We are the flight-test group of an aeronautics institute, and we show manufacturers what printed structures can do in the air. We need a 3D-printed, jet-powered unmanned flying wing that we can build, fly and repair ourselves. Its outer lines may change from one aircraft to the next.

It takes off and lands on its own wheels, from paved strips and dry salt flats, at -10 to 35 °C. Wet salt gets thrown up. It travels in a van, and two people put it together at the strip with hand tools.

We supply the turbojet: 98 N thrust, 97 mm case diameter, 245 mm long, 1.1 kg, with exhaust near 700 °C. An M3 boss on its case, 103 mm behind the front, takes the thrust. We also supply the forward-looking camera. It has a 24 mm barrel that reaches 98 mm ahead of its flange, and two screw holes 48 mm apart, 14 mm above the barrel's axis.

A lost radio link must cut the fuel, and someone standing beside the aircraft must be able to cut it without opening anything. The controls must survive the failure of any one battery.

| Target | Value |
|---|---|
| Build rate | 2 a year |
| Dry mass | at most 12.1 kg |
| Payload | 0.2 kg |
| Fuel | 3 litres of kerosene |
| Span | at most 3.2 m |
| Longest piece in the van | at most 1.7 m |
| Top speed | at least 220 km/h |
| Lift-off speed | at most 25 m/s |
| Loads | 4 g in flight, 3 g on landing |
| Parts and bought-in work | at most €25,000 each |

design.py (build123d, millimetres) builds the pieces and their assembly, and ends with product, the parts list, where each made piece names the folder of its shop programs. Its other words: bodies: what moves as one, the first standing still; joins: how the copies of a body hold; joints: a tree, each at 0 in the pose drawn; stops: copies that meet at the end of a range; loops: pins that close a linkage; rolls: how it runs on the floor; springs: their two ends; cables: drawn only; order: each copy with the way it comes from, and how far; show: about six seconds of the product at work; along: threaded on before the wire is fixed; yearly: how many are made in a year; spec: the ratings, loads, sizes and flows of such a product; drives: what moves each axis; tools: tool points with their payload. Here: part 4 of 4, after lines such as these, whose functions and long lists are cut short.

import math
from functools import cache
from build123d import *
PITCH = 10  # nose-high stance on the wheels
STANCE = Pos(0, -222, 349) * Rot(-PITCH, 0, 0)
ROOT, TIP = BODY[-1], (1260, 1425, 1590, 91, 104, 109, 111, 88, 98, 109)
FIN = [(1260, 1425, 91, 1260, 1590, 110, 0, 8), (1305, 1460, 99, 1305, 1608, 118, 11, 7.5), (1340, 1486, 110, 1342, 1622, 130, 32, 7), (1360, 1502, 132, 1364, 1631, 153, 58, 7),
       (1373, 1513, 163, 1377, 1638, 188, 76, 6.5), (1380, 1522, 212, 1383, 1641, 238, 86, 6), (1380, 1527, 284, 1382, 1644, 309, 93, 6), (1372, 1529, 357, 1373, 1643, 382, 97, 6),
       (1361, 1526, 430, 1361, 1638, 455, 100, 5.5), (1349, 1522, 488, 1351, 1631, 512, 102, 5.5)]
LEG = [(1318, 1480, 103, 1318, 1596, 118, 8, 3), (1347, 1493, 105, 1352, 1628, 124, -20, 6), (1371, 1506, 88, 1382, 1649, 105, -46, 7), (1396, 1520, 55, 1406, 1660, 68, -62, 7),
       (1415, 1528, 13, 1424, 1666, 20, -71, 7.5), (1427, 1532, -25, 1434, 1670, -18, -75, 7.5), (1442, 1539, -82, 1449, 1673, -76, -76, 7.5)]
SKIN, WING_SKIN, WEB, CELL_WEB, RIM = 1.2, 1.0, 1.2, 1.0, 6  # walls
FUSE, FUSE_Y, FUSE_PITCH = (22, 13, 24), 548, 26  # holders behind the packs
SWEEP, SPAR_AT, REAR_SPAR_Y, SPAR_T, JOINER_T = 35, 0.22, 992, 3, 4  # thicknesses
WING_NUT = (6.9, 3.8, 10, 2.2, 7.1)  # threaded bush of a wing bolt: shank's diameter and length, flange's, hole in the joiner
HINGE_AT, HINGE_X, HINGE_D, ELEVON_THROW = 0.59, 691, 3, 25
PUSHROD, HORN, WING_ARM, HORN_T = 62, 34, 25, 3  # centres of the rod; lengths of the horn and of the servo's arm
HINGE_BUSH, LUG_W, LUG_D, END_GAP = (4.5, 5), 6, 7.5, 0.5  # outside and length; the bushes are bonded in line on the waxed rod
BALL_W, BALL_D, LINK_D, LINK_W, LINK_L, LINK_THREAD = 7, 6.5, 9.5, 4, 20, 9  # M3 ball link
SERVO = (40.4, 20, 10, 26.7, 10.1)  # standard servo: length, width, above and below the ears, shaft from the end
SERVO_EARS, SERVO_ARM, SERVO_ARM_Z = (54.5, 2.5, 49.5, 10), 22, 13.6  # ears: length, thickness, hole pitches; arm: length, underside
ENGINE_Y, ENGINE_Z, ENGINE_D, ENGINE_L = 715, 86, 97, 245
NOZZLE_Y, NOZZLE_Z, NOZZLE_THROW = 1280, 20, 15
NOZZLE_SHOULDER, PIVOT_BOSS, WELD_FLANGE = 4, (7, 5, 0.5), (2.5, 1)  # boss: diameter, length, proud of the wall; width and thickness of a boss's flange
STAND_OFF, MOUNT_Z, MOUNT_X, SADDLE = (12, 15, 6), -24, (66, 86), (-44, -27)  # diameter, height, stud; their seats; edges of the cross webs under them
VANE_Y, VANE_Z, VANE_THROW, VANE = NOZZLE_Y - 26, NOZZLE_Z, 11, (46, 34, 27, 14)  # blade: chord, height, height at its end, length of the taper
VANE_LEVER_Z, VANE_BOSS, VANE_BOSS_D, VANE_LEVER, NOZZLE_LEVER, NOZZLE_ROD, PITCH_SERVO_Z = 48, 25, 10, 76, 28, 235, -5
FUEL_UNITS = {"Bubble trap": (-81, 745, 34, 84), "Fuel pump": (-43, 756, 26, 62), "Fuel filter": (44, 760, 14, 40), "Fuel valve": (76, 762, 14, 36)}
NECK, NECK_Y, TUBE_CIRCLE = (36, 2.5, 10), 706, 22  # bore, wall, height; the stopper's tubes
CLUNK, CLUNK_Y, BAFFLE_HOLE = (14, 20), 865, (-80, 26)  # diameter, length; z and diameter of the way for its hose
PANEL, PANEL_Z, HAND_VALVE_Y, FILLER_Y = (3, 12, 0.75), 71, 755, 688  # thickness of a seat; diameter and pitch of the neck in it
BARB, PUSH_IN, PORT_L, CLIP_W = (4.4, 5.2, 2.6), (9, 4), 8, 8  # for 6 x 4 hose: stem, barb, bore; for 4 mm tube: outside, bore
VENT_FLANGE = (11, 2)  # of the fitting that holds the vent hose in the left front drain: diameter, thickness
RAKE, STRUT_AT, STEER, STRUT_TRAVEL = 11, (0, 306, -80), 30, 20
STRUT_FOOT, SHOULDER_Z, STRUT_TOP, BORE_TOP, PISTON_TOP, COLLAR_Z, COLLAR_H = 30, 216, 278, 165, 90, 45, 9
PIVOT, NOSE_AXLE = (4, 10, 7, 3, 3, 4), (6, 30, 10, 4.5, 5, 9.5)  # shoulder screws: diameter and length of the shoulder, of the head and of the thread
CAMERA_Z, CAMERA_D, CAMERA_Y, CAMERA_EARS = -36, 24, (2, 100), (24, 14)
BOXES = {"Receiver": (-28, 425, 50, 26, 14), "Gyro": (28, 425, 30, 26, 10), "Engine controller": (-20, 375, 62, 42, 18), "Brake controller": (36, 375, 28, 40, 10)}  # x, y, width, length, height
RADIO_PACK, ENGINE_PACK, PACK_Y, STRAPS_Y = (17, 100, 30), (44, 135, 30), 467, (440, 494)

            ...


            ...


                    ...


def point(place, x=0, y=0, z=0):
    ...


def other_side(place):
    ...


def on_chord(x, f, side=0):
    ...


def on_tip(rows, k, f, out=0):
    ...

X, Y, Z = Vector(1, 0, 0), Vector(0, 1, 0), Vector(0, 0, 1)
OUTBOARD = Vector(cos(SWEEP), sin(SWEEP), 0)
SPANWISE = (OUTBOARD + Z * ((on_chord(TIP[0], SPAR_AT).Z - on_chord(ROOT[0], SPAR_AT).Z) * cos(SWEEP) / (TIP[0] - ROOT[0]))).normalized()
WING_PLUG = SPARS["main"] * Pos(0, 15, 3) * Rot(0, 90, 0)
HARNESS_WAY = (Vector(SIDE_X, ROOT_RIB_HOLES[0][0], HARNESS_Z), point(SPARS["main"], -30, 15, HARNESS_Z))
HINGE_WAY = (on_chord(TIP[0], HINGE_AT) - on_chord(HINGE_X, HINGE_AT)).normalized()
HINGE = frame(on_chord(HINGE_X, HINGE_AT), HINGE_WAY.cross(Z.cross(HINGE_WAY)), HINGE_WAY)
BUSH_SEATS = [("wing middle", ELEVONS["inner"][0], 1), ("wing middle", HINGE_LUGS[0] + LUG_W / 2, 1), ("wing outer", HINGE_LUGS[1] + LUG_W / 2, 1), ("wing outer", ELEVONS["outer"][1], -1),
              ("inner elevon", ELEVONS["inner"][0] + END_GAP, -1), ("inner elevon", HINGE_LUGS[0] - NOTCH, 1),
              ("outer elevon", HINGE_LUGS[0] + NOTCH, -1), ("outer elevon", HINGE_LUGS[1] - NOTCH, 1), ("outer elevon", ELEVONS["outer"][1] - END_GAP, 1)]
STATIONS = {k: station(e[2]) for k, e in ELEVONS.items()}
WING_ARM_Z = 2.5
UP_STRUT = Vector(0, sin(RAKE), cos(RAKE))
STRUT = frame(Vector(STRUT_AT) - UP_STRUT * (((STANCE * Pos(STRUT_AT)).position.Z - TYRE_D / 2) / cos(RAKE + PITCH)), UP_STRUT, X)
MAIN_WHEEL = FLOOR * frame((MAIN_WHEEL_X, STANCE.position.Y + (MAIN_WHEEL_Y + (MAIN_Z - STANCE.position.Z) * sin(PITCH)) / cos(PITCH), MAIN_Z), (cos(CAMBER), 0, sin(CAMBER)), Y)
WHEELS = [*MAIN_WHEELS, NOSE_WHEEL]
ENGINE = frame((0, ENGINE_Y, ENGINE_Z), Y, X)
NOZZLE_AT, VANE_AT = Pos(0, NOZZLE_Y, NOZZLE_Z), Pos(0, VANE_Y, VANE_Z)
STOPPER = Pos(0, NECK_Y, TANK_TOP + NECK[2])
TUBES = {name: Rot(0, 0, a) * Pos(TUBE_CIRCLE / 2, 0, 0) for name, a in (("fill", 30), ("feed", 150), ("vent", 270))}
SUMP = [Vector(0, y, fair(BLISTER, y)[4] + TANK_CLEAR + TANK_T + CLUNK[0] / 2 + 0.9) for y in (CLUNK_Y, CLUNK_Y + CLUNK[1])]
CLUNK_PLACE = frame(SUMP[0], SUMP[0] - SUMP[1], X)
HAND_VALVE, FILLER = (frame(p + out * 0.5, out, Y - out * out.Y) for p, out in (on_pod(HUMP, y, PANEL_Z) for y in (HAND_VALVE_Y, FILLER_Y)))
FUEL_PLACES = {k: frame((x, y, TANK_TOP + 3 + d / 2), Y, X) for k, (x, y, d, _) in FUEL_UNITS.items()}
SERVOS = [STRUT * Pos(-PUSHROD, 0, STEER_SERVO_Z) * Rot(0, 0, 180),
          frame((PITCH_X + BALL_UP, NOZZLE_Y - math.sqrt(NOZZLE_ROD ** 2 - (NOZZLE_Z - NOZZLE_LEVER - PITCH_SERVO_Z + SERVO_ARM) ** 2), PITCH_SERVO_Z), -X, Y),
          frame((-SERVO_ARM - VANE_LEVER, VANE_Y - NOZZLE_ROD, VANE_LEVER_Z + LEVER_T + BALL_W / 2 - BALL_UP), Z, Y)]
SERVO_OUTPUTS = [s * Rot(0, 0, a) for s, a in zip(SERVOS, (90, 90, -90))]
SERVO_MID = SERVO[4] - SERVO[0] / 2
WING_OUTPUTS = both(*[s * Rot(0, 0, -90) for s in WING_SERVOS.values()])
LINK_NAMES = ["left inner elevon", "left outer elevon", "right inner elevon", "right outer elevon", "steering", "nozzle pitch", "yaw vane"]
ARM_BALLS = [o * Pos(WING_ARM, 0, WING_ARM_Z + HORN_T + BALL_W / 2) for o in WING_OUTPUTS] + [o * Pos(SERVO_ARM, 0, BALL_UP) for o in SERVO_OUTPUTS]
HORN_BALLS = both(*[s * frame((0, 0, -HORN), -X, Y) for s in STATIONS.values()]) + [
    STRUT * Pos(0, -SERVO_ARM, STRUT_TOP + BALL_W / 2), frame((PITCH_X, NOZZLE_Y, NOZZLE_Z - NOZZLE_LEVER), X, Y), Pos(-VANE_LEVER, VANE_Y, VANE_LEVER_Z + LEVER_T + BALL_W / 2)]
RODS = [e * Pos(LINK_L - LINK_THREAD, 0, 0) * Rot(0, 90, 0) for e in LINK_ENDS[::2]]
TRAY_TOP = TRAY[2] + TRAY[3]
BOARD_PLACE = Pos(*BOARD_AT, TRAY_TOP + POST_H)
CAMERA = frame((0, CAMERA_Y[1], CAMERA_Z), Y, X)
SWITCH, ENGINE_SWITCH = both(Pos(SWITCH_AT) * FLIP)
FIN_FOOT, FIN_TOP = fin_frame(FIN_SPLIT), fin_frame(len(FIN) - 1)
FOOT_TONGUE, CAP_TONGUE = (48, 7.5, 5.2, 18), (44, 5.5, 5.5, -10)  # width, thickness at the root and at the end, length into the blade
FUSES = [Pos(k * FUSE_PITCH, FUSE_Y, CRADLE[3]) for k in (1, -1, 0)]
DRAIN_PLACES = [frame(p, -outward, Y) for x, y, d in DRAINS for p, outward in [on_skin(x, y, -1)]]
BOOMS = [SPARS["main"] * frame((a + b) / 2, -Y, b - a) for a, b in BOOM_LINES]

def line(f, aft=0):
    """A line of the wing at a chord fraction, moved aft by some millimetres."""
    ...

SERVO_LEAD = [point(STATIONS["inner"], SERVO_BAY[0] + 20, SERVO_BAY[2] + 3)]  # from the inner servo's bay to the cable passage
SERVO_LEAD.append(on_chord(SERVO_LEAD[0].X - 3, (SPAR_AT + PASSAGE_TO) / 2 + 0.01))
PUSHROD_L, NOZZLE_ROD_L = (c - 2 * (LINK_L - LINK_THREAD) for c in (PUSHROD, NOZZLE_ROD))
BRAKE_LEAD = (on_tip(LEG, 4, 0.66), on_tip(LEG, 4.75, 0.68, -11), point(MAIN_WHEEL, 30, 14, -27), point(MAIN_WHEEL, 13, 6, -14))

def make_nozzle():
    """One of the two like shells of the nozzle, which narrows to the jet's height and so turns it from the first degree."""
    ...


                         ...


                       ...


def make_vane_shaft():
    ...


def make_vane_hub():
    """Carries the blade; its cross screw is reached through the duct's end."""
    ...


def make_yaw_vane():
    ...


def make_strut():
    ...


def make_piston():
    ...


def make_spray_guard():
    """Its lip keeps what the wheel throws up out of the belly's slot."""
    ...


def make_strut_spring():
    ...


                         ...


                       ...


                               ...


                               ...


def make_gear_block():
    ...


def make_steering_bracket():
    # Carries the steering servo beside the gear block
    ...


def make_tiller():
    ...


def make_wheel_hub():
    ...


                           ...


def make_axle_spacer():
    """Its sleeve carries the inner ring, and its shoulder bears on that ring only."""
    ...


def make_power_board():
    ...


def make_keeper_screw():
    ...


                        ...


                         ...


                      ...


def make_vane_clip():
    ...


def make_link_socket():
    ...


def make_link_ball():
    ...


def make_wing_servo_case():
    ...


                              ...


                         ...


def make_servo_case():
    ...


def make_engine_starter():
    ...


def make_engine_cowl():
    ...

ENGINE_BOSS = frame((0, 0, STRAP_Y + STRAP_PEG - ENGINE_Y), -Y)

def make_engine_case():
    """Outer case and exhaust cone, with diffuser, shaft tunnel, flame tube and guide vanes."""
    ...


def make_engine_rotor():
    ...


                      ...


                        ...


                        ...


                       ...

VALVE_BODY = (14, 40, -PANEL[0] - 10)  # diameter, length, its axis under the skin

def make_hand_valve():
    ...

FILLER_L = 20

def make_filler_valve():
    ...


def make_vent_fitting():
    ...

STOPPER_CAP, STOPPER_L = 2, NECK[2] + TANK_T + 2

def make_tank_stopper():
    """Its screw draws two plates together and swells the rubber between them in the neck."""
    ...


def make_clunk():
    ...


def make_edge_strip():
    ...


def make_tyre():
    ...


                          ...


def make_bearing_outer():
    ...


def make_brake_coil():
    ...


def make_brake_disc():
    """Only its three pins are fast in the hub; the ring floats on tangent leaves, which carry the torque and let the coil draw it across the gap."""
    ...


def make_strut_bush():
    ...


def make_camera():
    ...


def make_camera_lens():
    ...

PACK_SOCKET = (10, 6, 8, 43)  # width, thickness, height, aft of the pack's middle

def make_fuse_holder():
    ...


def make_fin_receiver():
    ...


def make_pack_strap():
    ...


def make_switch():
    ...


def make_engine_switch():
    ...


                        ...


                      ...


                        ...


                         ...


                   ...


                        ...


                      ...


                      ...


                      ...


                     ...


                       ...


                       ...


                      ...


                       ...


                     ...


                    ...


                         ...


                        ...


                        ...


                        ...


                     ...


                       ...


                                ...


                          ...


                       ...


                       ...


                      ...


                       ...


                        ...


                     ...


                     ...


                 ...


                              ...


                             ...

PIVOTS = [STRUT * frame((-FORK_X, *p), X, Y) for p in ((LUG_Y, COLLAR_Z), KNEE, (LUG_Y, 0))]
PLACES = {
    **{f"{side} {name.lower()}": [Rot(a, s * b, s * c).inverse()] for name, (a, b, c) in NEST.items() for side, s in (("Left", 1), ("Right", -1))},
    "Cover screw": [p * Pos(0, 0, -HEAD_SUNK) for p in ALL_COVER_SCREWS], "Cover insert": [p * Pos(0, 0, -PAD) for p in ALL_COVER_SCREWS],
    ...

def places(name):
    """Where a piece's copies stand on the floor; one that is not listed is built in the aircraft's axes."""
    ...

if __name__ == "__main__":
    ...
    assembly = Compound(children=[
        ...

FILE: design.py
        *[place * make_nozzle() for place in places("Nozzle")],  # Nozzle
        places("Vane hub")[0] * make_vane_hub(),  # Vane hub-1
        places("Vane screw")[0] * make_vane_screw(),  # Vane screw-1
        places("Nozzle lever")[0] * make_nozzle_lever(),  # Nozzle lever-1
        places("Vane lever")[0] * make_vane_lever(),  # Vane lever-1
        places("Vane shaft")[0] * make_vane_shaft(),  # Vane shaft-1
        places("Yaw vane")[0] * make_yaw_vane(),  # Yaw vane-1
        places("Strut")[0] * make_strut(),  # Strut-1
        places("Piston")[0] * make_piston(),  # Piston-1
        places("Strut spring")[0] * make_strut_spring(),  # Strut spring-1
        places("Strut collar")[0] * make_strut_collar(),  # Strut collar-1
        places("Axle block")[0] * make_axle_block(),  # Axle block-1
        places("Upper scissor link")[0] * make_upper_scissor_link(),  # Upper scissor link-1
        places("Lower scissor link")[0] * make_lower_scissor_link(),  # Lower scissor link-1
        places("Gear block")[0] * make_gear_block(),  # Gear block-1
        places("Steering bracket")[0] * make_steering_bracket(),  # Steering bracket-1
        places("Tiller")[0] * make_tiller(),  # Tiller-1
        *[place * make_wheel_hub() for place in places("Wheel hub")],  # Wheel hub
        *[place * make_bearing_spacer() for place in places("Bearing spacer")],  # Bearing spacer
        *[place * make_axle_spacer() for place in places("Axle spacer")],  # Axle spacer
        places("Power board")[0] * make_power_board(),  # Power board-1
        *[place * make_keeper_screw() for place in places("Keeper screw")],  # Keeper screw
        *[place * make_pivot_screw() for place in places("Pivot screw")],  # Pivot screw
        *[place * make_nozzle_pivot() for place in places("Nozzle pivot")],  # Nozzle pivot
        places("Vane clip")[0] * make_vane_clip(),  # Vane clip-1
        *[place * make_link_socket() for place in places("Link socket")],  # Link socket
        *[place * make_link_ball() for place in places("Link ball")],  # Link ball
        *[place * make_wing_servo_case() for place in places("Wing servo case")],  # Wing servo case
        *[place * make_wing_servo_output() for place in places("Wing servo output")],  # Wing servo output
        *[place * make_servo_output() for place in places("Servo output")],  # Servo output
        *[place * make_servo_case() for place in places("Servo case")],  # Servo case
        places("Engine starter")[0] * make_engine_starter(),  # Engine starter-1
        places("Engine cowl")[0] * make_engine_cowl(),  # Engine cowl-1
        places("Engine case")[0] * make_engine_case(),  # Engine case-1
        places("Engine rotor")[0] * make_engine_rotor(),  # Engine rotor-1
        places("Fuel pump")[0] * make_fuel_pump(),  # Fuel pump-1
        places("Fuel filter")[0] * make_fuel_filter(),  # Fuel filter-1
        places("Bubble trap")[0] * make_bubble_trap(),  # Bubble trap-1
        places("Fuel valve")[0] * make_fuel_valve(),  # Fuel valve-1
        places("Hand valve")[0] * make_hand_valve(),  # Hand valve-1
        places("Filler valve")[0] * make_filler_valve(),  # Filler valve-1
        *[place * make_panel_nut() for place in places("Panel nut")],  # Panel nut
        places("Tank stopper")[0] * make_tank_stopper(),  # Tank stopper-1
        places("Clunk")[0] * make_clunk(),  # Clunk-1
        places("Vent fitting")[0] * make_vent_fitting(),  # Vent fitting-1
        *[place * make_edge_strip() for place in places("Edge strip")],  # Edge strip
        *[place * make_tyre() for place in places("Tyre")],  # Tyre
        *[place * make_bearing_inner() for place in places("Bearing inner")],  # Bearing inner
        *[place * make_bearing_outer() for place in places("Bearing outer")],  # Bearing outer
        *[place * make_brake_coil() for place in places("Brake coil")],  # Brake coil
        *[place * make_brake_disc() for place in places("Brake disc")],  # Brake disc
        *[place * make_strut_bush() for place in places("Strut bush")],  # Strut bush
        places("Camera")[0] * make_camera(),  # Camera-1
        places("Camera lens")[0] * make_camera_lens(),  # Camera lens-1
        *[place * make_fuse_holder() for place in places("Fuse holder")],  # Fuse holder
        *[place * make_fin_receiver() for place in places("Fin receiver")],  # Fin receiver
        *[place * make_pack_strap() for place in places("Pack strap")],  # Pack strap
        places("Switch")[0] * make_switch(),  # Switch-1
        places("Engine switch")[0] * make_engine_switch(),  # Engine switch-1
        *[place * make_wing_socket() for place in places("Wing socket")],  # Wing socket
        *[place * make_wing_plug() for place in places("Wing plug")],  # Wing plug
        *[place * make_cover_screw() for place in places("Cover screw")],  # Cover screw
        *[place * make_cover_insert() for place in places("Cover insert")],  # Cover insert
        *[place * make_insert() for place in places("Insert")],  # Insert
        *[place * make_engine_bolt() for place in places("Engine bolt")],  # Engine bolt
        *[place * make_gear_bolt() for place in places("Gear bolt")],  # Gear bolt
        *[place * make_wing_bolt() for place in places("Wing bolt")],  # Wing bolt
        *[place * make_main_axle() for place in places("Main axle")],  # Main axle
        places("Nose axle")[0] * make_nose_axle(),  # Nose axle-1
        *[place * make_duct_screw() for place in places("Duct screw")],  # Duct screw
        *[place * make_arm_screw() for place in places("Arm screw")],  # Arm screw
        *[place * make_horn_screw() for place in places("Horn screw")],  # Horn screw
        *[place * make_horn_nut() for place in places("Horn nut")],  # Horn nut
        *[place * make_jam_nut() for place in places("Jam nut")],  # Jam nut
        places("Engine screw")[0] * make_engine_screw(),  # Engine screw-1
        places("Tiller pin")[0] * make_tiller_pin(),  # Tiller pin-1
        places("Stop pin")[0] * make_stop_pin(),  # Stop pin-1
        *[place * make_piston_bush() for place in places("Piston bush")],  # Piston bush
        places("Bump washer")[0] * make_bump_washer(),  # Bump washer-1
        places("Axle nut")[0] * make_axle_nut(),  # Axle nut-1
        places("Spray guard")[0] * make_spray_guard(),  # Spray guard-1
        *[place * make_guard_screw() for place in places("Guard screw")],  # Guard screw
        *[place * make_small_tapping_screw() for place in places("Small tapping screw")],  # Small tapping screw
        *[place * make_tapping_screw() for place in places("Tapping screw")],  # Tapping screw
        *[place * make_tank_screw() for place in places("Tank screw")],  # Tank screw
        places("Switch nut")[0] * make_switch_nut(),  # Switch nut-1
        *[place * make_radio_pack() for place in places("Radio pack")],  # Radio pack
        places("Engine pack")[0] * make_engine_pack(),  # Engine pack-1
        *[place * make_pack_pad() for place in places("Pack pad")],  # Pack pad
        places("Receiver")[0] * make_receiver(),  # Receiver-1
        places("Gyro")[0] * make_gyro(),  # Gyro-1
        places("Engine controller")[0] * make_engine_controller(),  # Engine controller-1
        places("Brake controller")[0] * make_brake_controller(),  # Brake controller-1
    ])


# ================= The product
def at(p): return [round(v, 3) for v in point(STANCE, *p)]
def way(v): return [round(c, 5) for c in point(Rot(-PITCH, 0, 0), *v)]
def axis_of(place): return Plane(place).z_dir
def sided(v, side): return Vector(v.X if side == "Left" else -v.X, v.Y, v.Z)
def copies(name, *numbers): return [f"{name}-{n}" for n in numbers or range(1, len(places(name)) + 1)]
def ones(*names): return [f"{name}-1" for name in names]
def run(first, count): return range(first, first + count)
def bush_numbers(n, piece): return [k for k, seat in enumerate(BUSH_SEATS, 1 + (n - 1) * len(BUSH_SEATS)) if seat[0] == piece]


def made(material, finish, *names, **more):
    return {name: {"folder": name.lower().replace(" ", "_"), "material": material, "finish": finish, **more} for name in names}


def handed(*names): return [f"{side} {name}" for side in SIDES for name in names]
def thread(male, d, a, b, pitch=None): return {"male": male, "d": d, "pitch": pitch or {3: 0.5, 4: 0.7, 5: 0.8}[d], "from": list(a), "to": list(b)}
def rod_threads(length): return [thread(True, 3, (0, 0, z), (0, 0, z + s * ROD_THREAD)) for z, s in ((0, 1), (length, -1))]
def unit(name, finish, grams, **more): return {"bought": name, "finish": finish, "grams": grams, **more}


SIDES, ROD_THREAD, GREY = ("Left", "Right"), LINK_THREAD + 3, "#7d8590 paint"
TURBOJET = "turbojet engine 98 N with 11.1 V starter motor, igniter, speed pickup and thermocouple"
THIN_SERVO, STANDARD_SERVO = "hobby servo 30 x 10 x 35, digital, metal gears, plug-in lead, 7.4 V, 0.9 N m", "hobby servo 40 x 20 x 37, digital, metal gears, aluminium arm, 7.4 V, 2 N m"
BALL_LINK, WHEEL_BEARING, BRAKE, ZOOM = "ball link M3, all steel", "flanged ball bearing F696-2Z, 6 x 15 x 5", "electromagnetic wheel brake 7.4 V 0.4 A", "camera 7.4 V 2 W with recorder"
PIECES = {
    **made("PA12", GREY, *handed("body front", "body middle", "body rear", "front bolt cover", "rear bolt cover", "wing root", "wing middle", "wing outer", "inner elevon", "outer elevon",
                                 "inner servo hatch", "outer servo hatch", "wing tip", "fin cap"), "Payload module", "Engine hatch", "Duct hatch", "Exhaust cover", "Belly hatch", "Spray guard"),
    **made("PA12", "#f0661c paint", *handed("fin")), **made("PA12", "white paint", "Fuel tank"), **made("PA12", "white plastic", "Tiller"),
    **made("ASA", "black plastic", "Equipment tray", "Elevon horn", "Steering bracket"),
    **made("aluminium 7075-T6", "#202022 anodised aluminium", "Main spar", "Rear spar", "Root rib"), **made("aluminium 6061-T6", "#b01818 anodised aluminium", "Front joiner", "Rear joiner"),
    **made("aluminium 7075-T6", "aluminium", "Strut", "Wheel hub"), **made("aluminium 6061-T6", "aluminium", "Gear block", "Tip pin"),
    **made("aluminium 7075-T6", "aluminium", "Strut collar", "Axle block"), **made("aluminium 7075-T6", "#55585c anodised aluminium", "Piston", "Upper scissor link", "Lower scissor link"),
    **made("stainless steel 303", "stainless steel", "Bearing spacer", "Axle spacer"), **made("spring steel", "steel", "Strut spring"),
    **made("stainless steel 303", "stainless steel", "Threaded bush", threads=[thread(False, 5, (0, 0, -WING_NUT[1]), (0, 0, WING_NUT[3]))]),
    **made("stainless steel 304", "stainless steel", "Hinge rod", "Engine strap", "Strap foot", "Heat shield", "Duct frame", "Duct stay", "Nozzle lever", "Vane shaft", "Vane hub", "Vane lever", "Yaw vane"),
    **made("stainless steel 304", "stainless steel", "Pushrod", threads=rod_threads(PUSHROD_L)), **made("stainless steel 304", "stainless steel", "Nozzle rod", threads=rod_threads(NOZZLE_ROD_L)),
    **made("stainless steel 316", "stainless steel", "Duct roof", "Duct floor", *handed("duct wall"), "Vane boss", "Nozzle"), **made("FR4", "green", "Power board"),
    **made("stainless steel 316", "stainless steel", "Pivot boss", threads=[thread(False, 3, (0, 0, 0), (0, 0, -PIVOT_BOSS[1]))]),
    "Duct lagging": unit("microporous exhaust quilt 6 mm, foil-faced, 1000 C", "aluminium", 145, material="glass fabric"),
    "Stand off": unit("steatite stand-off 12 x 15, M4 stud and M4 socket", "white", 5, material="ceramic",
                      threads=[thread(True, 4, (0, 0, 0), (0, 0, -STAND_OFF[2])), thread(False, 4, (0, 0, STAND_OFF[1]), (0, 0, STAND_OFF[1] - STAND_OFF[2] - 1))]),
    "Engine starter": unit(TURBOJET, "#202022 paint", 90), "Engine cowl": unit(TURBOJET, "#b01818 paint", 110),
    "Engine case": unit(TURBOJET, "stainless steel", 640, material="stainless steel", threads=[thread(False, 3, point(ENGINE_BOSS, z=ENGINE_D / 2), point(ENGINE_BOSS, z=42))]),
    "Engine rotor": unit(TURBOJET, "aluminium", 240),
    "Wing servo case": unit(THIN_SERVO, "#202022 paint", 25), "Servo case": unit(STANDARD_SERVO, "black plastic", 56),
    **{name: unit(servo, "#1e8fd0 paint", 4, threads=[thread(False, 3, (arm, 0, z + HORN_T), (arm, 0, z))])
       for name, servo, arm, z in (("Wing servo output", THIN_SERVO, WING_ARM, WING_ARM_Z), ("Servo output", STANDARD_SERVO, SERVO_ARM, SERVO_ARM_Z))},
    "Link socket": unit(BALL_LINK, "blackened steel", 3, material="steel", threads=[thread(False, 3, (LINK_L, 0, 0), (LINK_L - LINK_THREAD - 1, 0, 0))]), "Link ball": unit(BALL_LINK, "steel", 1, material="steel"),
    "Horn nut": unit("all-metal lock nut M3, DIN 980, stainless", "stainless steel", 0.5, threads=[thread(False, 3, (0, 0, 3.7), (0, 0, 0))]),
    "Fuel pump": unit("kerosene gear pump 11.1 V 20 W", "#202022 paint", 95), "Fuel filter": unit("kerosene line filter 4 mm", "aluminium", 10), "Fuel valve": unit("kerosene solenoid valve 11.1 V 2 W, shut without power", "brass", 22),
    "Bubble trap": unit("kerosene bubble trap 60 ml", "white plastic", 35), "Clunk": unit("felt clunk 14 mm for 6 x 4 hose", "brass", 14),
    "Tank stopper": unit("expanding tank stopper for a 36 mm neck, with three barbed tubes", "black rubber", 28, material="rubber FKM"),
    **{name: unit(kind, "aluminium", grams, threads=[thread(True, PANEL[1], (0, 0, 4), (0, 0, -PANEL[0]), PANEL[2])]) for name, kind, grams in (
        ("Hand valve", "kerosene ball valve 4 mm, panel neck M12", 18), ("Filler valve", "self-sealing kerosene filler valve, panel neck M12", 12), ("Engine switch", "toggle switch M12, on-off, SPST, 20 A 24 V", 20))},
    "Panel nut": unit("panel nut M12 x 0.75", "steel", 1.5, threads=[thread(False, PANEL[1], (0, 0, 2.5), (0, 0, 0), PANEL[2])]),
    "Tyre": unit("solid tyre 55 x 15", "black rubber", 18, material="rubber"), "Bearing inner": unit(WHEEL_BEARING, "steel", 1.3), "Bearing outer": unit(WHEEL_BEARING, "steel", 3),
    "Brake coil": unit(BRAKE + ", coil", "blackened steel", 26), "Brake disc": unit(BRAKE + ", armature on its leaf springs", "steel", 4),
    "Strut bush": unit("flanged plain bush 12 x 14 x 12, flange 20, plastic", "dark grey plastic", 1), "Piston bush": unit("plain bush 10 x 12 x 10, dry-running plastic", "dark grey plastic", 0.5),
    "Hinge bush": unit("plain bush 3 x 4.5 x 5, dry-running plastic", "dark grey plastic", 0.1), "Bump washer": unit("rubber washer 9.5 x 16 x 3", "black rubber", 0.5, material="rubber NBR"),
    "Nose axle": unit("shoulder screw 6 x 30, M5, ISO 7379, 12.9", "steel", 10, threads=[thread(True, NOSE_AXLE[4], (0, 0, 0), (0, 0, -NOSE_AXLE[5]))]),
    "Axle nut": unit("low lock nut M5, DIN 985", "steel", 1.2, threads=[thread(False, NOSE_AXLE[4], (0, 0, 5), (0, 0, 0))]),
    "Camera": unit(ZOOM, "black plastic", 195), "Camera lens": unit(ZOOM, "#101828 glass", 5, material="glass"),
    "Receiver": unit("receiver 2.4 GHz, 14 channels, 7.4 V 0.2 A", "black plastic", 24), "Gyro": unit("three-axis rate gyro 7.4 V 0.05 A", "#b01818 plastic", 12),
    "Engine controller": unit("turbine controller 11.1 V with pump, valve, starter and igniter outputs", "aluminium", 65), "Brake controller": unit("wheel brake controller 7.4 V 2 A", "#1e5fd0 plastic", 14),
    "Fin receiver": unit("remote receiver 2.4 GHz with two whisker aerials", "black plastic", 6),
    "Radio pack": unit("lithium polymer pack 2S 7.4 V 2200 mAh with protection, thermistor and XT30 socket", "#1e5fd0 plastic", 110), "Engine pack": unit("lithium polymer pack 3S 11.1 V 4200 mAh with protection, thermistor and XT30 socket", "#d8b020 plastic", 340),
    "Pack strap": unit("hook-and-loop strap 16 mm", "black fabric", 4, material="fabric", flexible=True), "Pack pad": unit("self-adhesive foam pad 100 x 30 x 3", "black rubber", 1, material="foam"),
    "Vent fitting": unit("flush fuel vent for a 6 mm hole, with a barb for 6 x 4 hose", "aluminium", 1),
    "Switch": unit("toggle switch M6, on-off, DPST, 6 A 30 V", "steel", 6, threads=[thread(True, 6, (0, 0, 5), (0, 0, -3), 0.75)]),
    "Switch nut": unit("panel nut M6 x 0.75", "steel", 0.3, threads=[thread(False, 6, (0, 0, 1.6), (0, 0, 0), 0.75)]),
    "Wing socket": unit("circular socket 13 mm, 12 poles, keyed, latching, 2 A", "black plastic", 6), "Wing plug": unit("circular plug 13 mm, 12 poles, keyed, latching, 2 A", "black plastic", 7),
    **{name: unit(f"shoulder screw 4 x {length}, M3, stainless", "stainless steel", 1.3, threads=[thread(True, 3, (0, 0, 0), (0, 0, -PIVOT[5]))]) for name, length in (("Pivot screw", PIVOT[1]), ("Nozzle pivot", NOZZLE_SHOULDER))},
    "Spar boom": unit("pultruded carbon fibre strip 12 x 4", "black", 76, material="carbon fibre"),  # bought by the length, then cut and scarfed by hand
    "Hatch foil": unit("self-adhesive aluminised glass-cloth heat tape", "aluminium", 22, material="glass cloth"),
    "Cover foil": unit("ceramic fibre felt 3 mm, foil-faced, 1200 C", "aluminium", 48, material="ceramic felt"),
    "Edge strip": unit("rubber edge strip for 4 mm plate", "black rubber", 4, material="rubber NBR"), "Fuse holder": unit("in-line fuse holder with mini blade fuse 20 A 32 V", "black plastic", 9),
    **{name: {"bought": size, "material": "stainless steel 316", "finish": "stainless steel"} for name, size in (("Vane screw", "ISO4762 M3x8"), ("Vane clip", "DIN6799 5"))},  # both run hot
    **{name: {"bought": size} for name, size in {
        "Cover screw": "ISO7380 M3x8", "Cover insert": "INSERT M3x4", "Insert": "INSERT M4x6", "Engine bolt": "ISO4762 M4x10", "Gear bolt": "ISO4762 M4x30", "Wing bolt": "ISO4762 M5x10",
        "Main axle": "ISO7380 M4x35", "Duct screw": "ISO7380 M4x8", "Arm screw": "ISO4762 M3x10",
        "Horn screw": "ISO4762 M3x14", "Jam nut": "ISO4035 M3", "Engine screw": "ISO4762 M3x6", "Guard screw": "ISO4762 M3x6", "Tiller pin": "ISO2338 3x20", "Stop pin": "ISO2338 3x20",
        "Small tapping screw": "TAPPING 2.2x6.5", "Tapping screw": "TAPPING 2.9x9.5", "Tank screw": "TAPPING 2.9x13", "Keeper screw": "WOOD 2.5x8"}.items()}}

# ---- Bodies and joints
SERVO_PAIRS = [[f"{kind} case-{n}", f"{kind} output-{n}"] for kind, count in (("Wing servo", 4), ("Servo", 3)) for n in run(1, count)]
ROD_COPIES = copies("Pushrod") + copies("Nozzle rod")
WHEEL_NAMES = ["left wheel", "right wheel", "nose wheel"]
HINGES = [*[h * Rot(0, 90, 0) for h in (HINGE, HINGE, other_side(HINGE), other_side(HINGE))], STRUT, NOZZLE_AT * Rot(0, 90, 0), VANE_AT]
THROWS = [ELEVON_THROW] * 4 + [STEER, NOZZLE_THROW, VANE_THROW]
SURFACES = [[f"{name.capitalize()}-1", f"Elevon horn-{k + 1}", *copies("Hinge bush", *bush_numbers(k // 2 + 1, name.partition(" ")[2]))] for k, name in enumerate(LINK_NAMES[:4])] + [
    ones("Strut", "Strut collar", "Stop pin", "Strut spring", "Tiller", "Tiller pin", "Spray guard") + copies("Piston bush") + copies("Guard screw"),
    copies("Nozzle") + ["Nozzle lever-1"], ones("Vane shaft", "Vane hub", "Vane screw", "Vane lever", "Yaw vane", "Vane clip")]
BODIES = {"airframe": ["Left body middle-1"], "engine rotor": ["Engine rotor-1"], "upper scissor": ["Upper scissor link-1", *copies("Pivot screw", 1, 2)], "lower scissor": ["Lower scissor link-1", "Pivot screw-3"],
          "piston": ones("Piston", "Axle block", "Bump washer", "Nose axle", "Axle nut") + copies("Bearing spacer", 3, 4) + copies("Bearing inner", 5, 6)}


def hinge(name, on, place, **more):
    return {"name": name, "type": "hinge", "on": on, "moves": name, "at": at(place.position), "axis": way(axis_of(place)), **more}


JOINTS, LOOPS, DRIVES = [hinge("engine rotor", "airframe", ENGINE)], [], [{"joint": "engine rotor", "by": ["Engine case-1", "Engine rotor-1"], "rated": 1.5, "peak": 2, "speed": 924000}]
for k, name in enumerate(LINK_NAMES):
    BODIES[name] = SURFACES[k] + [f"Link ball-{2 * k + 2}", f"Horn screw-{k + 1}", f"Horn nut-{k + 1}"]
    BODIES[name + " servo"] = [SERVO_PAIRS[k][1], f"Link ball-{2 * k + 1}", f"Arm screw-{k + 1}"]
    BODIES[name + " rod"] = [ROD_COPIES[k], *[copy for part in ("Link socket", "Jam nut") for copy in copies(part, 2 * k + 1, 2 * k + 2)]]
    JOINTS += [hinge(name, "airframe", HINGES[k], range=[-THROWS[k], THROWS[k]]), hinge(name + " servo", "airframe", (WING_OUTPUTS + SERVO_OUTPUTS)[k]), hinge(name + " rod", name + " servo", ARM_BALLS[k])]
    LOOPS.append({"between": [name + " rod", name], "at": at(HORN_BALLS[k].position), "axis": way(axis_of(HORN_BALLS[k]))})
    ratio, (stall, speed) = ([HORN / WING_ARM] * 4 + [1, NOZZLE_LEVER / SERVO_ARM, VANE_LEVER / SERVO_ARM])[k], (0.9, 600) if k < 4 else (2, 400)
    DRIVES.append({"joint": name, "by": SERVO_PAIRS[k], "rated": round(0.65 * stall * ratio, 2), "peak": round(stall * ratio, 2), "speed": round(speed / ratio)})
JOINTS += [{"name": "piston", "type": "slide", "on": "steering", "moves": "piston", "at": at(STRUT.position), "axis": way(UP_STRUT), "range": [0, STRUT_TRAVEL]},
           hinge("upper scissor", "steering", PIVOTS[0]), hinge("lower scissor", "upper scissor", PIVOTS[1])]
LOOPS.append({"between": ["lower scissor", "piston"], "at": at(PIVOTS[2].position), "axis": way(X)})

for k, name in enumerate(WHEEL_NAMES):
    BODIES[name] = [f"Wheel hub-{k + 1}", f"Tyre-{k + 1}", *copies("Bearing outer", 2 * k + 1, 2 * k + 2), *copies("Brake disc")[k:k + 1]]
    JOINTS.append(hinge(name, "piston" if k == 2 else "airframe", WHEELS[k]))

# ---- Joins: epoxy for prints, spars, joiners, ribs and bushes; retaining compound on the nose leg; TIG welds, and spot welds on the strap's foot
# Screws in metal threads take medium threadlocker; those in the hot duct take ceramic threadlocker.
COVER_SEATS = ["front", "middle", "rear", "rear", "front", "middle", "rear"]  # the body section under each cover
JOINS = [[f"Left body {part}-1", f"Right body {part}-1", "glue"] for part in ("front", "middle", "rear")]
for n, side in enumerate(SIDES, 1):
    own = lambda name: f"{side} {name}-1"
    chains = (("body front", "body middle", "body rear"), ("wing root", "wing middle", "wing outer", "wing tip", "fin"))
    JOINS += [[own(a), own(b), "glue"] for chain in chains for a, b in zip(chain, chain[1:])]
    JOINS += [[copy, own(name), "glue"] for copy, names in (
        ("Front joiner-1", ["body middle"]), (f"Root rib-{n}", ["body front", "body middle"]), ("Rear joiner-1", ["body middle", "body rear"]), (f"Main spar-{n}", chains[1][:4]), (f"Rear spar-{n}", ["wing root"]), (f"Tip pin-{n}", ["wing outer", "wing tip"]),
        (f"Spar boom-{2 * n - 1}", chains[1][:3]), (f"Spar boom-{2 * n}", chains[1][:3]), (f"Fin receiver-{n}", ["fin cap"]), (f"Wing socket-{n}", ["body middle"]), (f"Elevon horn-{2 * n - 1}", ["inner elevon"]), (f"Elevon horn-{2 * n}", ["outer elevon"])) for name in names]
    JOINS += [[copy, own("body " + part), "press"] for k, part in enumerate(COVER_SEATS) for copy in copies("Cover insert", *run(4 * k + 2 * n - 1, 2))]
    JOINS += [[copy, own(name), "press"] for name, numbers in (("body middle", run(2 * n - 1, 2)), ("body front", run(2 * n + 3, 2)), ("wing tip", [n + 8]), ("body rear", run(2 * n + 9, 2))) for copy in copies("Insert", *numbers)]
    JOINS += [[copy, joiner_copy, "glue"] for k, joiner_copy in enumerate(ones("Front joiner", "Rear joiner")) for copy in copies("Threaded bush", *run(4 * n + 2 * k - 3, 2)) + copies("Edge strip", n) * (k + 1 == n)]
    JOINS += [[copy, f"Main spar-{n}", "glue"] for copy in copies("Spar boom", *run(2 * n - 1, 2))] + [[f"Pack pad-{n}", f"Radio pack-{n}", "glue"]]
    JOINS += [[f"Root rib-{n}", copy, "glue"] for copy in ones("Front joiner", "Rear joiner")]
    JOINS += [[f"Hinge bush-{k}", own(name), "glue"] for name in ("wing middle", "wing outer", "inner elevon", "outer elevon") for k in bush_numbers(n, name)]
    JOINS += [[f"Wing plug-{n}", f"Wing socket-{n}", "press"], [f"Brake disc-{n}", f"Wheel hub-{n}", "glue"], [f"Strut bush-{n}", "Gear block-1", "press"], [f"Piston bush-{n}", "Strut-1", "press"]]
    JOINS += [[copy, own("duct wall"), "weld"] for copy in (*ones("Duct roof", "Duct floor", "Duct frame", "Duct stay"), f"Pivot boss-{n}")]
    JOINS += [[copy, ones("Duct roof", "Duct floor")[n - 1], "weld"] for copy in (f"Vane boss-{n}", "Duct frame-1")]
JOINS += [[f"Bearing outer-{n}", f"Wheel hub-{(n + 1) // 2}", "press"] for n in run(1, 6)] + [[f"Tyre-{n}", f"Wheel hub-{n}", "glue"] for n in run(1, 3)]
JOINS += [[copy, "Fuel tank-1", "snap"] for copy in ones(*FUEL_UNITS)] + [[copy, "Equipment tray-1", "glue"] for copy in ones(*BOXES)] + [[copy, "Belly hatch-1", "glue"] for copy in copies("Fuse holder")]
JOINS += [[strap, copy, "tie"] for strap in copies("Pack strap") for copy in (*copies("Radio pack"), "Engine pack-1", "Belly hatch-1")]
JOINS += [[*copies("Nozzle"), "weld"]]
JOINS += [ones(a, b) + [how] for a, b, how in (("Heat shield", "Duct frame", "weld"), ("Nozzle lever", "Nozzle", "weld"), ("Vane lever", "Vane shaft", "weld"), ("Yaw vane", "Vane hub", "weld"),
                                               ("Strap foot", "Engine strap", "weld"), ("Engine strap", "Engine case", "clamp"), ("Tiller pin", "Strut", "press"), ("Tiller pin", "Tiller", "press"),
                                               ("Stop pin", "Strut", "press"), ("Stop pin", "Strut collar", "press"), ("Strut collar", "Strut", "glue"), ("Axle block", "Piston", "glue"), ("Bump washer", "Piston", "press"),
                                               ("Tank stopper", "Fuel tank", "press"), ("Vent fitting", "Left body front", "glue"), ("Cover foil", "Exhaust cover", "glue"), ("Hatch foil", "Duct hatch", "glue"))]


# ---- Order of assembly: the body is bonded round the tank and the joiners, which stay in for good
def put(what, v=None, travel=0):
    return [{"put": [what] if isinstance(what, str) else what, **({"from": way(v), "travel": travel} if travel else {})}]


def led(what, *moves):
    return [{"put": [what] if isinstance(what, str) else what, "path": [way(m) for m in moves]}]


def driven(name, numbers=(), travel=20):
    """Screws, inserts and nuts, each along its own axis."""
    return [step for n in numbers or run(1, len(PLACES[name])) for step in put(f"{name}-{n}", axis_of(PLACES[name][n - 1]), travel)]


def group(name, *steps):
    return [{"group": name, "steps": [step for some in steps for step in some]}]


def rod_group(k):
    along = axis_of(RODS[k])
    return group(LINK_NAMES[k] + " rod", put(ROD_COPIES[k]), *[put([f"{part}-{2 * k + n}" for part in parts], along * s, 20) for n, s in ((1, -1), (2, 1)) for parts in (["Jam nut"], ["Link socket", "Link ball"])])


def linkage_screws(k):
    return driven("Arm screw", [k + 1], 12) + driven("Horn screw", [k + 1], 16) + driven("Horn nut", [k + 1], 8)


def wheel_group(k):
    out = axis_of(WHEELS[k])
    bearing = lambda n, s: put([f"Bearing outer-{2 * k + n}", f"Bearing inner-{2 * k + n}"], out * s, 15)
    return group(WHEEL_NAMES[k], put(f"Wheel hub-{k + 1}"), bearing(1, 1), put(f"Bearing spacer-{k + 1}", -out, 20), bearing(2, -1), put(f"Tyre-{k + 1}", out, 25),
                 *[put(copy, out * s, 10) for copy, s in ((f"Axle spacer-{2 * k + 1}", -1), (f"Axle spacer-{2 * k + 2}", 1), (f"Brake disc-{k + 1}", -1), (f"Brake coil-{k + 1}", -1)) if k < 2])


def wing_steps(n, side):
    own, turn = (lambda name: f"{side} {name}-1"), (lambda v: sided(v, side))
    span, down, fin_up = turn(SPANWISE), turn(-Plane(MAIN_WHEEL).y_dir), [turn(axis_of(p)) for p in (FIN_FOOT, FIN_TOP)]
    ahead, controls = [], []
    bushes = lambda piece: [step for k in bush_numbers(n, piece)
                            for step in led(f"Hinge bush-{k}", axis_of(PLACES["Hinge bush"][k - 1]) * LUG_W, turn(Plane(HINGE).y_dir) * (30 if "wing" in piece else -30))]
    for k, (name, place) in enumerate(STATIONS.items(), 2 * n - 2):
        up, aft = turn(axis_of(place)), turn(Plane(place).y_dir)
        ahead += group(LINK_NAMES[k], put(own(name + " elevon")), put(f"Elevon horn-{k + 1}", -up, 30), bushes(name + " elevon")) + rod_group(k)
        ahead += group(LINK_NAMES[k] + " servo", put(own(name + " servo hatch")), put(SERVO_PAIRS[k], up, 45), driven("Small tapping screw", run(3 * k + 1, 3)))
        controls += put("@" + LINK_NAMES[k], aft, 60) + put(f"@{LINK_NAMES[k]} servo", -up, 30) + driven("Small tapping screw", run(4 * k + 13, 4)) + put(f"@{LINK_NAMES[k]} rod", -up, 30) + linkage_screws(k)
    ahead += wheel_group(n - 1) + group(side + " fin cap", put(own("fin cap")), put(f"Fin receiver-{n}", -fin_up[1], 60))
    ahead += group(side + " tip", put(own("wing tip")), driven("Insert", [n + 8]), put("@" + WHEEL_NAMES[n - 1], down, 70), driven("Main axle", [n], 45), put(own("fin"), fin_up[0], 30), put(f"@{side} fin cap", fin_up[1], 45),
                   driven("Keeper screw", [2 * n - 1]))
    ahead += group(side + " spar", put(f"Main spar-{n}"), put(copies("Spar boom", *run(2 * n - 1, 2)), turn(axis_of(BOOMS[0])), 20))
    # The bare spars are bolted to the joiners and the wing is bonded on them there, so all four holes line up whenever it goes on again
    bolts = [step for k in run(4 * n - 3, 4) for step in led(f"Wing bolt-{k}", axis_of(PLACES["Wing bolt"][k - 1]) * 16, Z * 60)]
    return [*ahead, *put(f"@{side} spar", turn(OUTBOARD), 130), *put(f"Rear spar-{n}", turn(OUTBOARD), 130), *bolts,
            *put(own("wing root"), span, 1250), *put(own("wing middle"), span, 850), *put(own("wing outer"), span, 400), *put(f"Tip pin-{n}", span, 50), *put(f"@{side} tip", span, 80),
            *bushes("wing middle"), *bushes("wing outer"), *controls, *put(f"Hinge rod-{n}", turn(HINGE_WAY), 830), *driven("Keeper screw", [2 * n])]


def cover(name, first, v, travel, count=4):
    return put(name, v, travel) + driven("Cover screw", run(first, count))


STRUT_AFT = Plane(STRUT).y_dir
ORDER = [
    *group("tank", put("Fuel tank-1"), led("Clunk-1", Z * 2, (0, -40, BAFFLE_HOLE[0] - SUMP[0].Z - 2), Y * (NECK_Y - CLUNK_Y + 34), Z * 120), *[put(copy, Z, 50) for copy in ones(*FUEL_UNITS, "Tank stopper")]),
    *[step for k, name in enumerate(("Front joiner", "Rear joiner")) for step in group(name, put(name + "-1"), driven("Threaded bush", [2 * k + n for n in (1, 2, 5, 6)], 10), driven("Edge strip", [k + 1]))],
    *group("vane", put("Vane hub-1"), put("Yaw vane-1", Y, 20)), *group("vane shaft", put("Vane shaft-1"), put("Vane lever-1", Z, 20)),
    *group("nozzle", put("Nozzle-1"), put("Nozzle-2", -Z, 60), put("Nozzle lever-1", X, 20)),
    *group("jet pipe", put("Duct floor-1"), put("Left duct wall-1", X, 30), put("Right duct wall-1", -X, 30), put("Pivot boss-1", -X, 10), put("Pivot boss-2", X, 10), put("Duct roof-1", Z, 100), driven("Vane boss"),
           put("Duct stay-1", -Z, 100), put("Duct frame-1", -Y, 30), put("Heat shield-1", -Y, 30)),
    *group("duct", put("@jet pipe"), [{"put": ["Duct lagging-1"], "in_place": "wound"}], put("@vane", Y, 60), put("@vane shaft", Z, 70), driven("Vane screw", travel=12), put("Vane clip-1", -X, 20),
           put("@nozzle", Y, 60), driven("Nozzle pivot")),
    *group("engine", put("Engine strap-1"), put("Strap foot-1", X, 30), put(ones("Engine starter", "Engine cowl", "Engine case", "Engine rotor"), -Y, 180), driven("Engine screw")),
    *wheel_group(2), *rod_group(4), *rod_group(5), *rod_group(6),
    *group("nose leg", put("Strut-1"), put("Strut spring-1", -UP_STRUT, 145), driven("Piston bush", travel=70), put("Spray guard-1", UP_STRUT, 110), driven("Guard screw"), put("Strut collar-1", -UP_STRUT, 30),
           put("Piston-1", -UP_STRUT, 70), put("Stop pin-1", X, 25), put("Bump washer-1", -UP_STRUT, 25), put("Axle block-1", -UP_STRUT, 25), put("Upper scissor link-1", STRUT_AFT, 20), driven("Pivot screw", [1]),
           put("Lower scissor link-1", STRUT_AFT, 30), driven("Pivot screw", (2, 3)), put("Bearing spacer-4", -X, 10), put("@nose wheel", -X, 30), driven("Nose axle", travel=45), driven("Axle nut")),
    *group("gear block", put("Gear block-1"), driven("Strut bush")), *group("steering servo", put("Steering bracket-1"), put(SERVO_PAIRS[4], UP_STRUT, 40), driven("Tapping screw", run(1, 4))),
    *group("nose gear", put("@gear block"), put("@nose leg", -UP_STRUT, 80), put("Tiller-1", UP_STRUT, 25), put("Tiller pin-1", -X, 25), put("@steering servo", STRUT_AFT, 60), put("@steering rod", UP_STRUT, 20), linkage_screws(4)),
    *group("tray", put("Equipment tray-1"), put(ones("Power board", *BOXES), Z, 30), driven("Small tapping screw", run(29, 4))),
    *group("packs", put("Belly hatch-1"), put("Switch-1", Z, 30), put("Switch nut-1", -Z, 25), put("Engine switch-1", Z, 30), driven("Panel nut", [3], 25),
           put("Engine pack-1", Z, 40), put(copies("Pack pad"), Z, 40), put(copies("Radio pack") + copies("Fuse holder"), Z, 40), [{"put": copies("Pack strap"), "in_place": "tied"}]),
    *group("payload", put("Payload module-1"), put(ones("Camera", "Camera lens"), Y, 330), driven("Tapping screw", (15, 16), 220)),
    *group("exhaust cover", put("Exhaust cover-1"), put("Cover foil-1", -Y, 130)), *group("duct hatch", put("Duct hatch-1"), put("Hatch foil-1", -Z, 130)),
    *[step for side in SIDES for step in group(side + " body", put(f"{side} body middle-1"), put(f"{side} body rear-1", Y, 30))],
    *put("@tank"), *put("@Front joiner", -Y, 60), *put("@Rear joiner", Z, 60), *driven("Tank screw"), *put(copies("Root rib"), -Z, 70),
    *[step for side in SIDES for step in put(f"@{side} body", sided(OUTBOARD, side), 460)], *put("Left body front-1", -Y, 60), *put("Right body front-1", -Y, 60),
    *driven("Cover insert"), *driven("Insert", [*run(1, 8), *run(11, 4)]), *driven("Stand off"), *led("Vent fitting-1", axis_of(DRAIN_PLACES[1]) * 10, -X * 85, -Z * 70), *driven("Wing socket", travel=30), *driven("Wing plug", travel=30),
    *[step for name in ("Hand valve", "Filler valve") for step in led(name + "-1", axis_of(PLACES[name][0]) * -45, Z * 120)], *driven("Panel nut", (1, 2), 25),
    *led(SERVO_PAIRS[5], -X * 40, Z * 220), *driven("Tapping screw", run(5, 4), 12), *put(SERVO_PAIRS[6], Z, 150), *driven("Tapping screw", run(9, 4)),
    *led("@nozzle pitch rod", -X * 8, Z * 150), *driven("Arm screw", [6], 12), *led("@duct", -X, Z * 220), *driven("Duct screw", travel=100), *linkage_screws(5)[1:],
    *put("@yaw vane rod", Z, 150), *linkage_screws(6), *led("@engine", Z * 3, -Y * 70, Z * 150), *driven("Engine bolt"),
    *put("@nose gear", -STRUT_AFT, 120), *driven("Gear bolt", travel=45), *put("@tray", -Y, 240), *driven("Tapping screw", (13, 14)),
    *cover("@packs", 17, -Z, 90), *cover("@payload", 1, -Y, 120),
    *[step for n, side in enumerate(SIDES, 1) for step in wing_steps(n, side)],
    *[step for k, part in enumerate(("front", "rear")) for n, side in enumerate(SIDES) for step in cover(f"{side} {part} bolt cover-1", 21 + 4 * k + 2 * n, Z, 30, 2)],
    *cover("@exhaust cover", 13, Y, 160), *cover("@duct hatch", 9, Z, 100), *cover("Engine hatch-1", 5, Z, 100)]


# ---- Leads and hoses
# Radio rail, 7.4 V, 15 A with every servo stalled: each 2S pack -> its 20 A fuse -> leads of 1.5 mm2 -> its own ideal diode and transistor on the power board -> bus.
#   The transistors conduct unless the belly switch shorts their gates, so a broken contact, lead or plug leaves the controls live.
#   bus -> a 2 A fuse and a lead each, through the wing's socket and plug -> two elevon servos a side (1.5 A each); bus -> a 3 A fuse each -> steering, pitch and yaw servos (2.5 A each)
#   bus -> a 2 A fuse each -> brake controller -> wing harness -> wheel brakes (0.4 A each); camera (0.3 A); receiver (0.2 A) -> gyro, and by the wing harness the fin receivers
#   receiver -> nine signals -> power board -> servos, brake controller and camera; each servo reads its own potentiometer
# Engine rail, 11.1 V, 15 A while starting: 3S pack -> 20 A fuse -> engine switch -> engine controller -> engine harness (starter, igniter, speed pickup, thermocouple), pump (2 A), fuel valve (0.2 A).
# Stop: a stop from the pilot, a lost link or either belly switch stops the pump and lets the valve shut. The hand valve in the left flank backs it up.
def lead(d, finish, *points):
    p = [Vector(q) for q in points]
    turns = [(b - a).normalized() * (c - b).length + (c - b).normalized() * (b - a).length for a, b, c in zip(p, p[1:], p[2:])]
    return {"d": d, "finish": finish, "through": [["airframe", at(q), way(t.normalized())] for q, t in zip(p, [p[1] - p[0], *turns, p[-1] - p[-2]])]}


def header(k, rise=0): return point(BOARD_PLACE, -27 + 6 * k, 10, 10 + rise)
def nipple(name, end, more=0): return point(FUEL_PLACES[name], z=end * (FUEL_UNITS[name][3] / 2 + PORT_L + more))
def tube_end(name, more=0): return point(STOPPER * TUBES[name], z=STOPPER_CAP + PORT_L + more)
def cock(end, more=0): return point(HAND_VALVE, end * (VALVE_BODY[1] / 2 + PORT_L + more), 0, VALVE_BODY[2])
def passage(x, aft): return on_chord(x, line(SPAR_AT, aft)(x))


def port(name, k, rise=0):
    x, y, w, length, h = BOXES[name]
    return Vector(x + 7 * (k - (int(w / 7) - 2) / 2), y + length / 2 - 6, TRAY_TOP + h - 5 + rise)


def bay(x, z):
    """Down the side of the bay, under the front joiner."""
    return [(x, 575, z + 16), (x, 625, z), (x, 670, z)]


def slack(side, z):
    """Beside the tray, forward and back again, so that the tray draws out with its leads on."""
    return [(side * x, y, z + rise) for x, y, rise in ((62, 470, 14), (72, 428, 6), (91, 408, 0), (110, 430, -1), (113, 520, -1))]


def hatch_loop(x, z):
    """Slack behind the tray, so that the belly hatch comes down with its leads on."""
    return [(x, 598, z - 55), (x, 626, z - 32), (x, 604, z - 6), (x, 540, z)]


def service_loop(x):
    """One turn behind the tray, which pays out as the tray is drawn."""
    return [(x + math.copysign(a / 50, x), 585 + 30 * sin(a), 5 + 30 * cos(a)) for a in range(0, 361, 60)]


def u_turn(a, b):
    p, q = nipple(a, 1, 1), nipple(b, 1, 1)
    return [nipple(a, 1), *[(p + q) / 2 + (p - q) * (cos(t) / 2) + Y * ((p - q).length / 2 * sin(t)) for t in range(0, 181, 30)], nipple(b, 1)]


def coiled(phase):
    """From the wing's plug: slack coiled in the passage, so that the plug is joined before the wing slides home."""
    turns = [(t, 8 * min(1, t / 1.2, (4.5 - t) / 1.2), 360 * t + phase) for t in steps(0, 4.5, 27)[1:]]
    return [point(WING_PLUG, z=32), *[passage(398 + 28 * t, 18.3 - 0.4 * t) + Z.cross(OUTBOARD) * (r * cos(a)) + Z * (r * sin(a)) for t, r, a in turns]]


def fuse_end(k, s, rise=0): return point(FUSES[k], 5 * s, 0, FUSE[2] + rise)


def pack_lead(k):
    socket = point((*PLACES["Radio pack"], *PLACES["Engine pack"])[k], 0, PACK_SOCKET[3], RADIO_PACK[2] + PACK_SOCKET[2])
    return lead(3.5, RED, socket, socket + (0, 1, 5), (socket + fuse_end(k, 1)) / 2 + Z * 21, fuse_end(k, 1, 16) - Y * 2, fuse_end(k, 1))


BLACK, RED, HOSE = "black rubber", "#c0281e rubber", "#d8c040 plastic"
CABLES = [
    *map(pack_lead, range(3)),
    *[lead(3.5, RED, fuse_end(k, -1), fuse_end(k, -1, 18) + Y * 6, *hatch_loop(x, z), (-29, y + 20, z), (-29, y + 1, 35), (-29, y, 30)) for k, x, y, z in ((1, -31, 480.5, 46), (0, 12, 468.5, 49))],
    *[lead(2.5, BLACK, point(SWITCH, dx, 0, -18), point(SWITCH, dx, 0, -34) + Y * 4, *hatch_loop(x, z), (x, y + 14, z), (-1, y, 33), (-1, y, 26)) for dx, x, y, z in ((-2.4, 1, 478.5, 41), (2.4, 6, 465.5, 44))],
    lead(3.5, RED, fuse_end(2, -1), fuse_end(2, -1, 8), (-4.5, 562, -14), point(ENGINE_SWITCH, -8, 0, -34), point(ENGINE_SWITCH, -8, 0, -27)),
    lead(3.5, RED, point(ENGINE_SWITCH, 8, 0, -27), point(ENGINE_SWITCH, 8, 0, -36) + Y * 2, *hatch_loop(-14, 42), (-46, 490, 48), (-42, 412, 47), port("Engine controller", 0, 11) + Y * 2, port("Engine controller", 0)),
    lead(3, BLACK, port("Receiver", 4), port("Receiver", 4, 10), (-12, 450, 47), (-8, 492, 48), point(BOARD_PLACE, -5, 22, 19), point(BOARD_PLACE, -5, 23, 10)),
    lead(3, BLACK, port("Receiver", 3), port("Receiver", 3, 12), (0, 455, 45), header(9, 12), header(9)),
    lead(3, BLACK, port("Gyro", 0), port("Gyro", 0, 12), (-5, 428, 42), port("Receiver", 2, 14), port("Receiver", 2)),
    lead(3, BLACK, port("Receiver", 1), port("Receiver", 1, 12), (-25, 412, 45), port("Engine controller", 4, 12), port("Engine controller", 4)),
    lead(3, BLACK, header(7), header(7, 12), (24, 450, 47), port("Brake controller", 0, 18), port("Brake controller", 0)),
    lead(3, BLACK, header(8), header(8, 14), (18, 440, 51), (15, 340, 36), (-10, 285, 22), (-48, 268, 0), (-20, 280, -25), (40, 270, -22), (36, 215, -20), (2, 180, -22), point(CAMERA, 0, -14, 50)),
    lead(3, BLACK, header(4), header(4, 10), (-30, 470, 40), (-66, 440, 25), (-72, 410, -10), (-66, 370, -30), (-68, 342, -36), point(SERVOS[0], 7, -SERVO[1] / 2 - 6, -21), point(SERVOS[0], 7, -SERVO[1] / 2, -21)),
    lead(3, BLACK, header(5), header(5, 12), *slack(1, 14), *bay(106, -12), (108, 800, -12), (110, 930, -10), point(SERVOS[1], -44, -17, -14), point(SERVOS[1], -22, -SERVO[1] / 2, -14)),
    lead(3, BLACK, header(6), header(6, 14), (-20, 492, 46), *slack(-1, 14), *bay(-106, -12), (-108, 800, -12), (-107, 835, -12), (-104, 870, 6), (-80, 915, 22), point(SERVOS[2], SERVO_MID - SERVO[0] / 2, 0, -20)),
    lead(5, BLACK, port("Engine controller", 1), port("Engine controller", 1, 6), (-37, 406, 46), (-50, 450, 44), *service_loop(-54), (-56, 667, 48), (-46, 750, 52), point(ENGINE, -36, 31, 62)),
    lead(3, RED, port("Engine controller", 2), port("Engine controller", 2, 16), (-56, 450, 39), *service_loop(-69), (-72, 667, 45), (-56, 704, 44), *[point(FUEL_PLACES["Fuel pump"], 0, *p) for p in ((-20, -26), (-13, -24))]),
    lead(3, RED, port("Engine controller", 5), port("Engine controller", 5, 14), (45, 440, 42), *service_loop(69), (72, 667, 43), (70, 715, 40), *[point(FUEL_PLACES["Fuel valve"], 0, *p) for p in ((-30, -10), (-20, 0))]),
    # clunk -> stopper -> bubble trap -> pump -> filter -> solenoid valve -> hand valve -> engine; every barb is wired; the vent ends on its fitting, flush with the belly
    lead(6, HOSE, point(CLUNK_PLACE, z=PORT_L), point(CLUNK_PLACE, z=PORT_L + 10), (0, 815, BAFFLE_HOLE[0]), (-5, 745, -72), *[point(STOPPER * TUBES["feed"], z=-STOPPER_L - PORT_L - drop) for drop in (12, 0)]),
    lead(6, HOSE, tube_end("feed"), tube_end("feed", 3), (-20, 703, 35), (-47, 682, 32), (-72, 678, 17), nipple("Bubble trap", -1, 2), nipple("Bubble trap", -1)),
    lead(6, HOSE, *u_turn("Bubble trap", "Fuel pump")),
    lead(4, HOSE, nipple("Fuel pump", -1), nipple("Fuel pump", -1, 6), (-30, 690, 9), (0, 685, 10), (31, 691, 6), nipple("Fuel filter", -1, 18), nipple("Fuel filter", -1)),
    lead(4, HOSE, *u_turn("Fuel filter", "Fuel valve")),
    lead(4, HOSE, nipple("Fuel valve", -1), nipple("Fuel valve", -1, 6), (81, 706, 20), (87, 705, 50), cock(-1, 4), cock(-1)),
    lead(4, HOSE, cock(1), cock(1, 2), (80, 799, 67), point(ENGINE, 56, 18, 84), point(ENGINE, 46, 15.5, 84)),
    lead(6, HOSE, *[point(FILLER, z=-FILLER_L - PORT_L - more) for more in (0, 10)], (24, 705, 45), tube_end("fill", 6), tube_end("fill")),
    lead(6, HOSE, tube_end("vent"), tube_end("vent", 10), (8, 673, 44), (34, 628, 40), (50, 570, 6), (76, 524, -12), *[point(DRAIN_PLACES[1], z=SKIN + VENT_FLANGE[1] + PORT_L + rise) for rise in (8, 0.1)])]
for n, side in enumerate(SIDES):
    wired = lambda d, finish, *points: CABLES.append(lead(d, finish, *[sided(Vector(p), side) for p in points]))
    own = lambda p: sided(p, side)
    harness = lambda y, z: [*bay(114 - y, z - 15), *[p + (0, 1.2 * y, z) for p in (HARNESS_WAY[0], HARNESS_WAY[0] * 0.8 + HARNESS_WAY[1] * 0.2, sum(HARNESS_WAY, Vector()) / 2, HARNESS_WAY[1])],
                            *[point(WING_PLUG, -z, y, u) for u in (-4, 0)]]
    for k in (0, 1):
        wired(3, BLACK, own(header(2 * n + k)), own(header(2 * n + k, 5)), own(header(2 * n + k, 16 + 3 * k)) + (11, 0, 0), *slack(1, 17 + 3 * k), *harness(1.6, 3.2 * k - 1.6))
    wired(3, RED, own(port("Brake controller", 2 - n)), own(port("Brake controller", 2 - n, 14 + 8 * n)), (58, 420, 36), (72, 500, 33), *service_loop(84), (104, 628, 8), *harness(-1.6, -1.6)[2:])
    wired(3, BLACK, own(port("Receiver", 5 - 5 * n)), own(port("Receiver", 5 - 5 * n, 14)) + X * 3, (72, 418, 34), *slack(1, 23)[2:], *harness(-1.6, 1.6))
    inner, outer = (lambda x, y, s=s: point(s, x, y) for s in STATIONS.values())
    wired(3, BLACK, *coiled(0), passage(660, 19), passage(712, 16), SERVO_LEAD[1] + Y * 3, SERVO_LEAD[0], inner(-34, -70))
    wired(3, BLACK, *coiled(120), passage(700, 14), passage(860, 10), outer(-58, -82), outer(-42, -79), outer(-36, -70))
    spanwise = [*coiled(240), passage(700, 9), *[passage(x, 5.8) for x in (900, 950, 995)], *[passage(x, 7) for x in (1060, 1160, 1240)], on_tip(FIN, 0.6, 0.3), on_tip(FIN, 1.1, 0.33)]
    wired(1.5, BLACK, *spanwise, *[on_tip(FIN, k, 0.335) for k in (2, 3, 3.5)], *[point(FIN_FOOT, z=z) for z in (-9, 4, FOOT_TONGUE[3] + 4)],
          *[on_tip(FIN, k, 0.34 + 0.2 * sin(360 * k)) for k in steps(5, 8.25, 13)], point(FIN_TOP, 5, 0, CAP_TONGUE[3] - 22))
    to_brake = [*spanwise, (on_tip(FIN, 1.3, 0.33) + on_tip(LEG, 1, 0.33)) / 2, *[on_tip(LEG, k, f) for k, f in ((1, 0.33), (1.35, 0.33), (1.7, 0.33), (2.4, 0.4), (3.3, 0.6))],
                *[a + (b - a) * f for a, b in (BRAKE_LEAD[:2], BRAKE_LEAD[2:]) for f in (0, 0.5, 1)]]
    for finish, apart in ((RED, 0.7), (BLACK, -0.7)):
        wired(1.3, finish, *[p + (Z if p.X < TIP[0] else Y) * apart for p in to_brake])

product = {
    "name": "3D-printed jet-powered UAV", "yearly": 2,
    "pieces": PIECES, "bodies": BODIES, "joins": JOINS, "joints": JOINTS, "loops": LOOPS, "drives": DRIVES, "cables": CABLES, "order": ORDER,
    "stops": [{"joint": "piston", "at": end, "between": ones(*pair)} for end, pair in ((0, ("Piston", "Stop pin")), (STRUT_TRAVEL, ("Bump washer", "Strut")))],
    "springs": [{"copy": "Strut spring-1", "from": ["piston", at(point(STRUT, z=PISTON_TOP))], "to": ["steering", at(point(STRUT, z=BORE_TOP))]}],
    "rolls": {"along": [0, -1, 0], "wheels": [[name, f"Tyre-{n}"] for n, name in enumerate(WHEEL_NAMES, 1)]},
    "tools": [{"on": "Payload module-1", "at": at((0, CAMERA_Y[1], CAMERA_Z)), "payload_kg": 0.2}],
    "show": [{"move": {"engine rotor": 720, **{name: 25 for name in LINK_NAMES[:4]}, "nozzle pitch": 15}, "seconds": 1},
             {"move": {"engine rotor": 1800, **{name: -25 for name in LINK_NAMES[:4]}, "nozzle pitch": -15}, "seconds": 1},
             {"move": {"engine rotor": 3240, **{name: 20 for name in LINK_NAMES[:2]}, "nozzle pitch": 0, "yaw vane": 11, "steering": 30}, "seconds": 1},
             {"move": {"engine rotor": 4680, **{name: -20 if "left" in name else 20 for name in LINK_NAMES[:4]}, "yaw vane": -11, "steering": -30, "piston": 3.5}, "seconds": 1},
             {"move": {"engine rotor": 5760, **{name: 0 for name in LINK_NAMES}, "piston": 0}, "seconds": 0.6},
             {"move": {"engine rotor": 9000, "roll": 900, **{name: 15 for name in LINK_NAMES[:4]}, "nozzle pitch": 10}, "seconds": 1.8}],
    "spec": {"grams": 12100,  # 14.5 kg in flight, less three litres of fuel
             "size": [2900, None, None], "volts": 11.1, "hot": {copy: 700 for copy in (*ones("Duct roof", "Duct floor", *handed("duct wall")), *copies("Nozzle"))},
             "flows": [{"of": "kerosene", "bar": 0.1, "bore": 2.5, **{end: at(tube_end(k, -2)) for end, k in (("in", "vent"), ("out", "feed"))}}],  # through the tank; hoses and bought units carry it on
             "loads": [{"on": "Engine case-1", "newtons": 98, "way": way(-Y)},
                       *[{"on": copy, "newtons": newtons, "way": [0, 0, 1]} for copy, newtons in zip(copies("Wheel hub"), (130, 130, 220))]]}}  # thrust; landing at 3 g
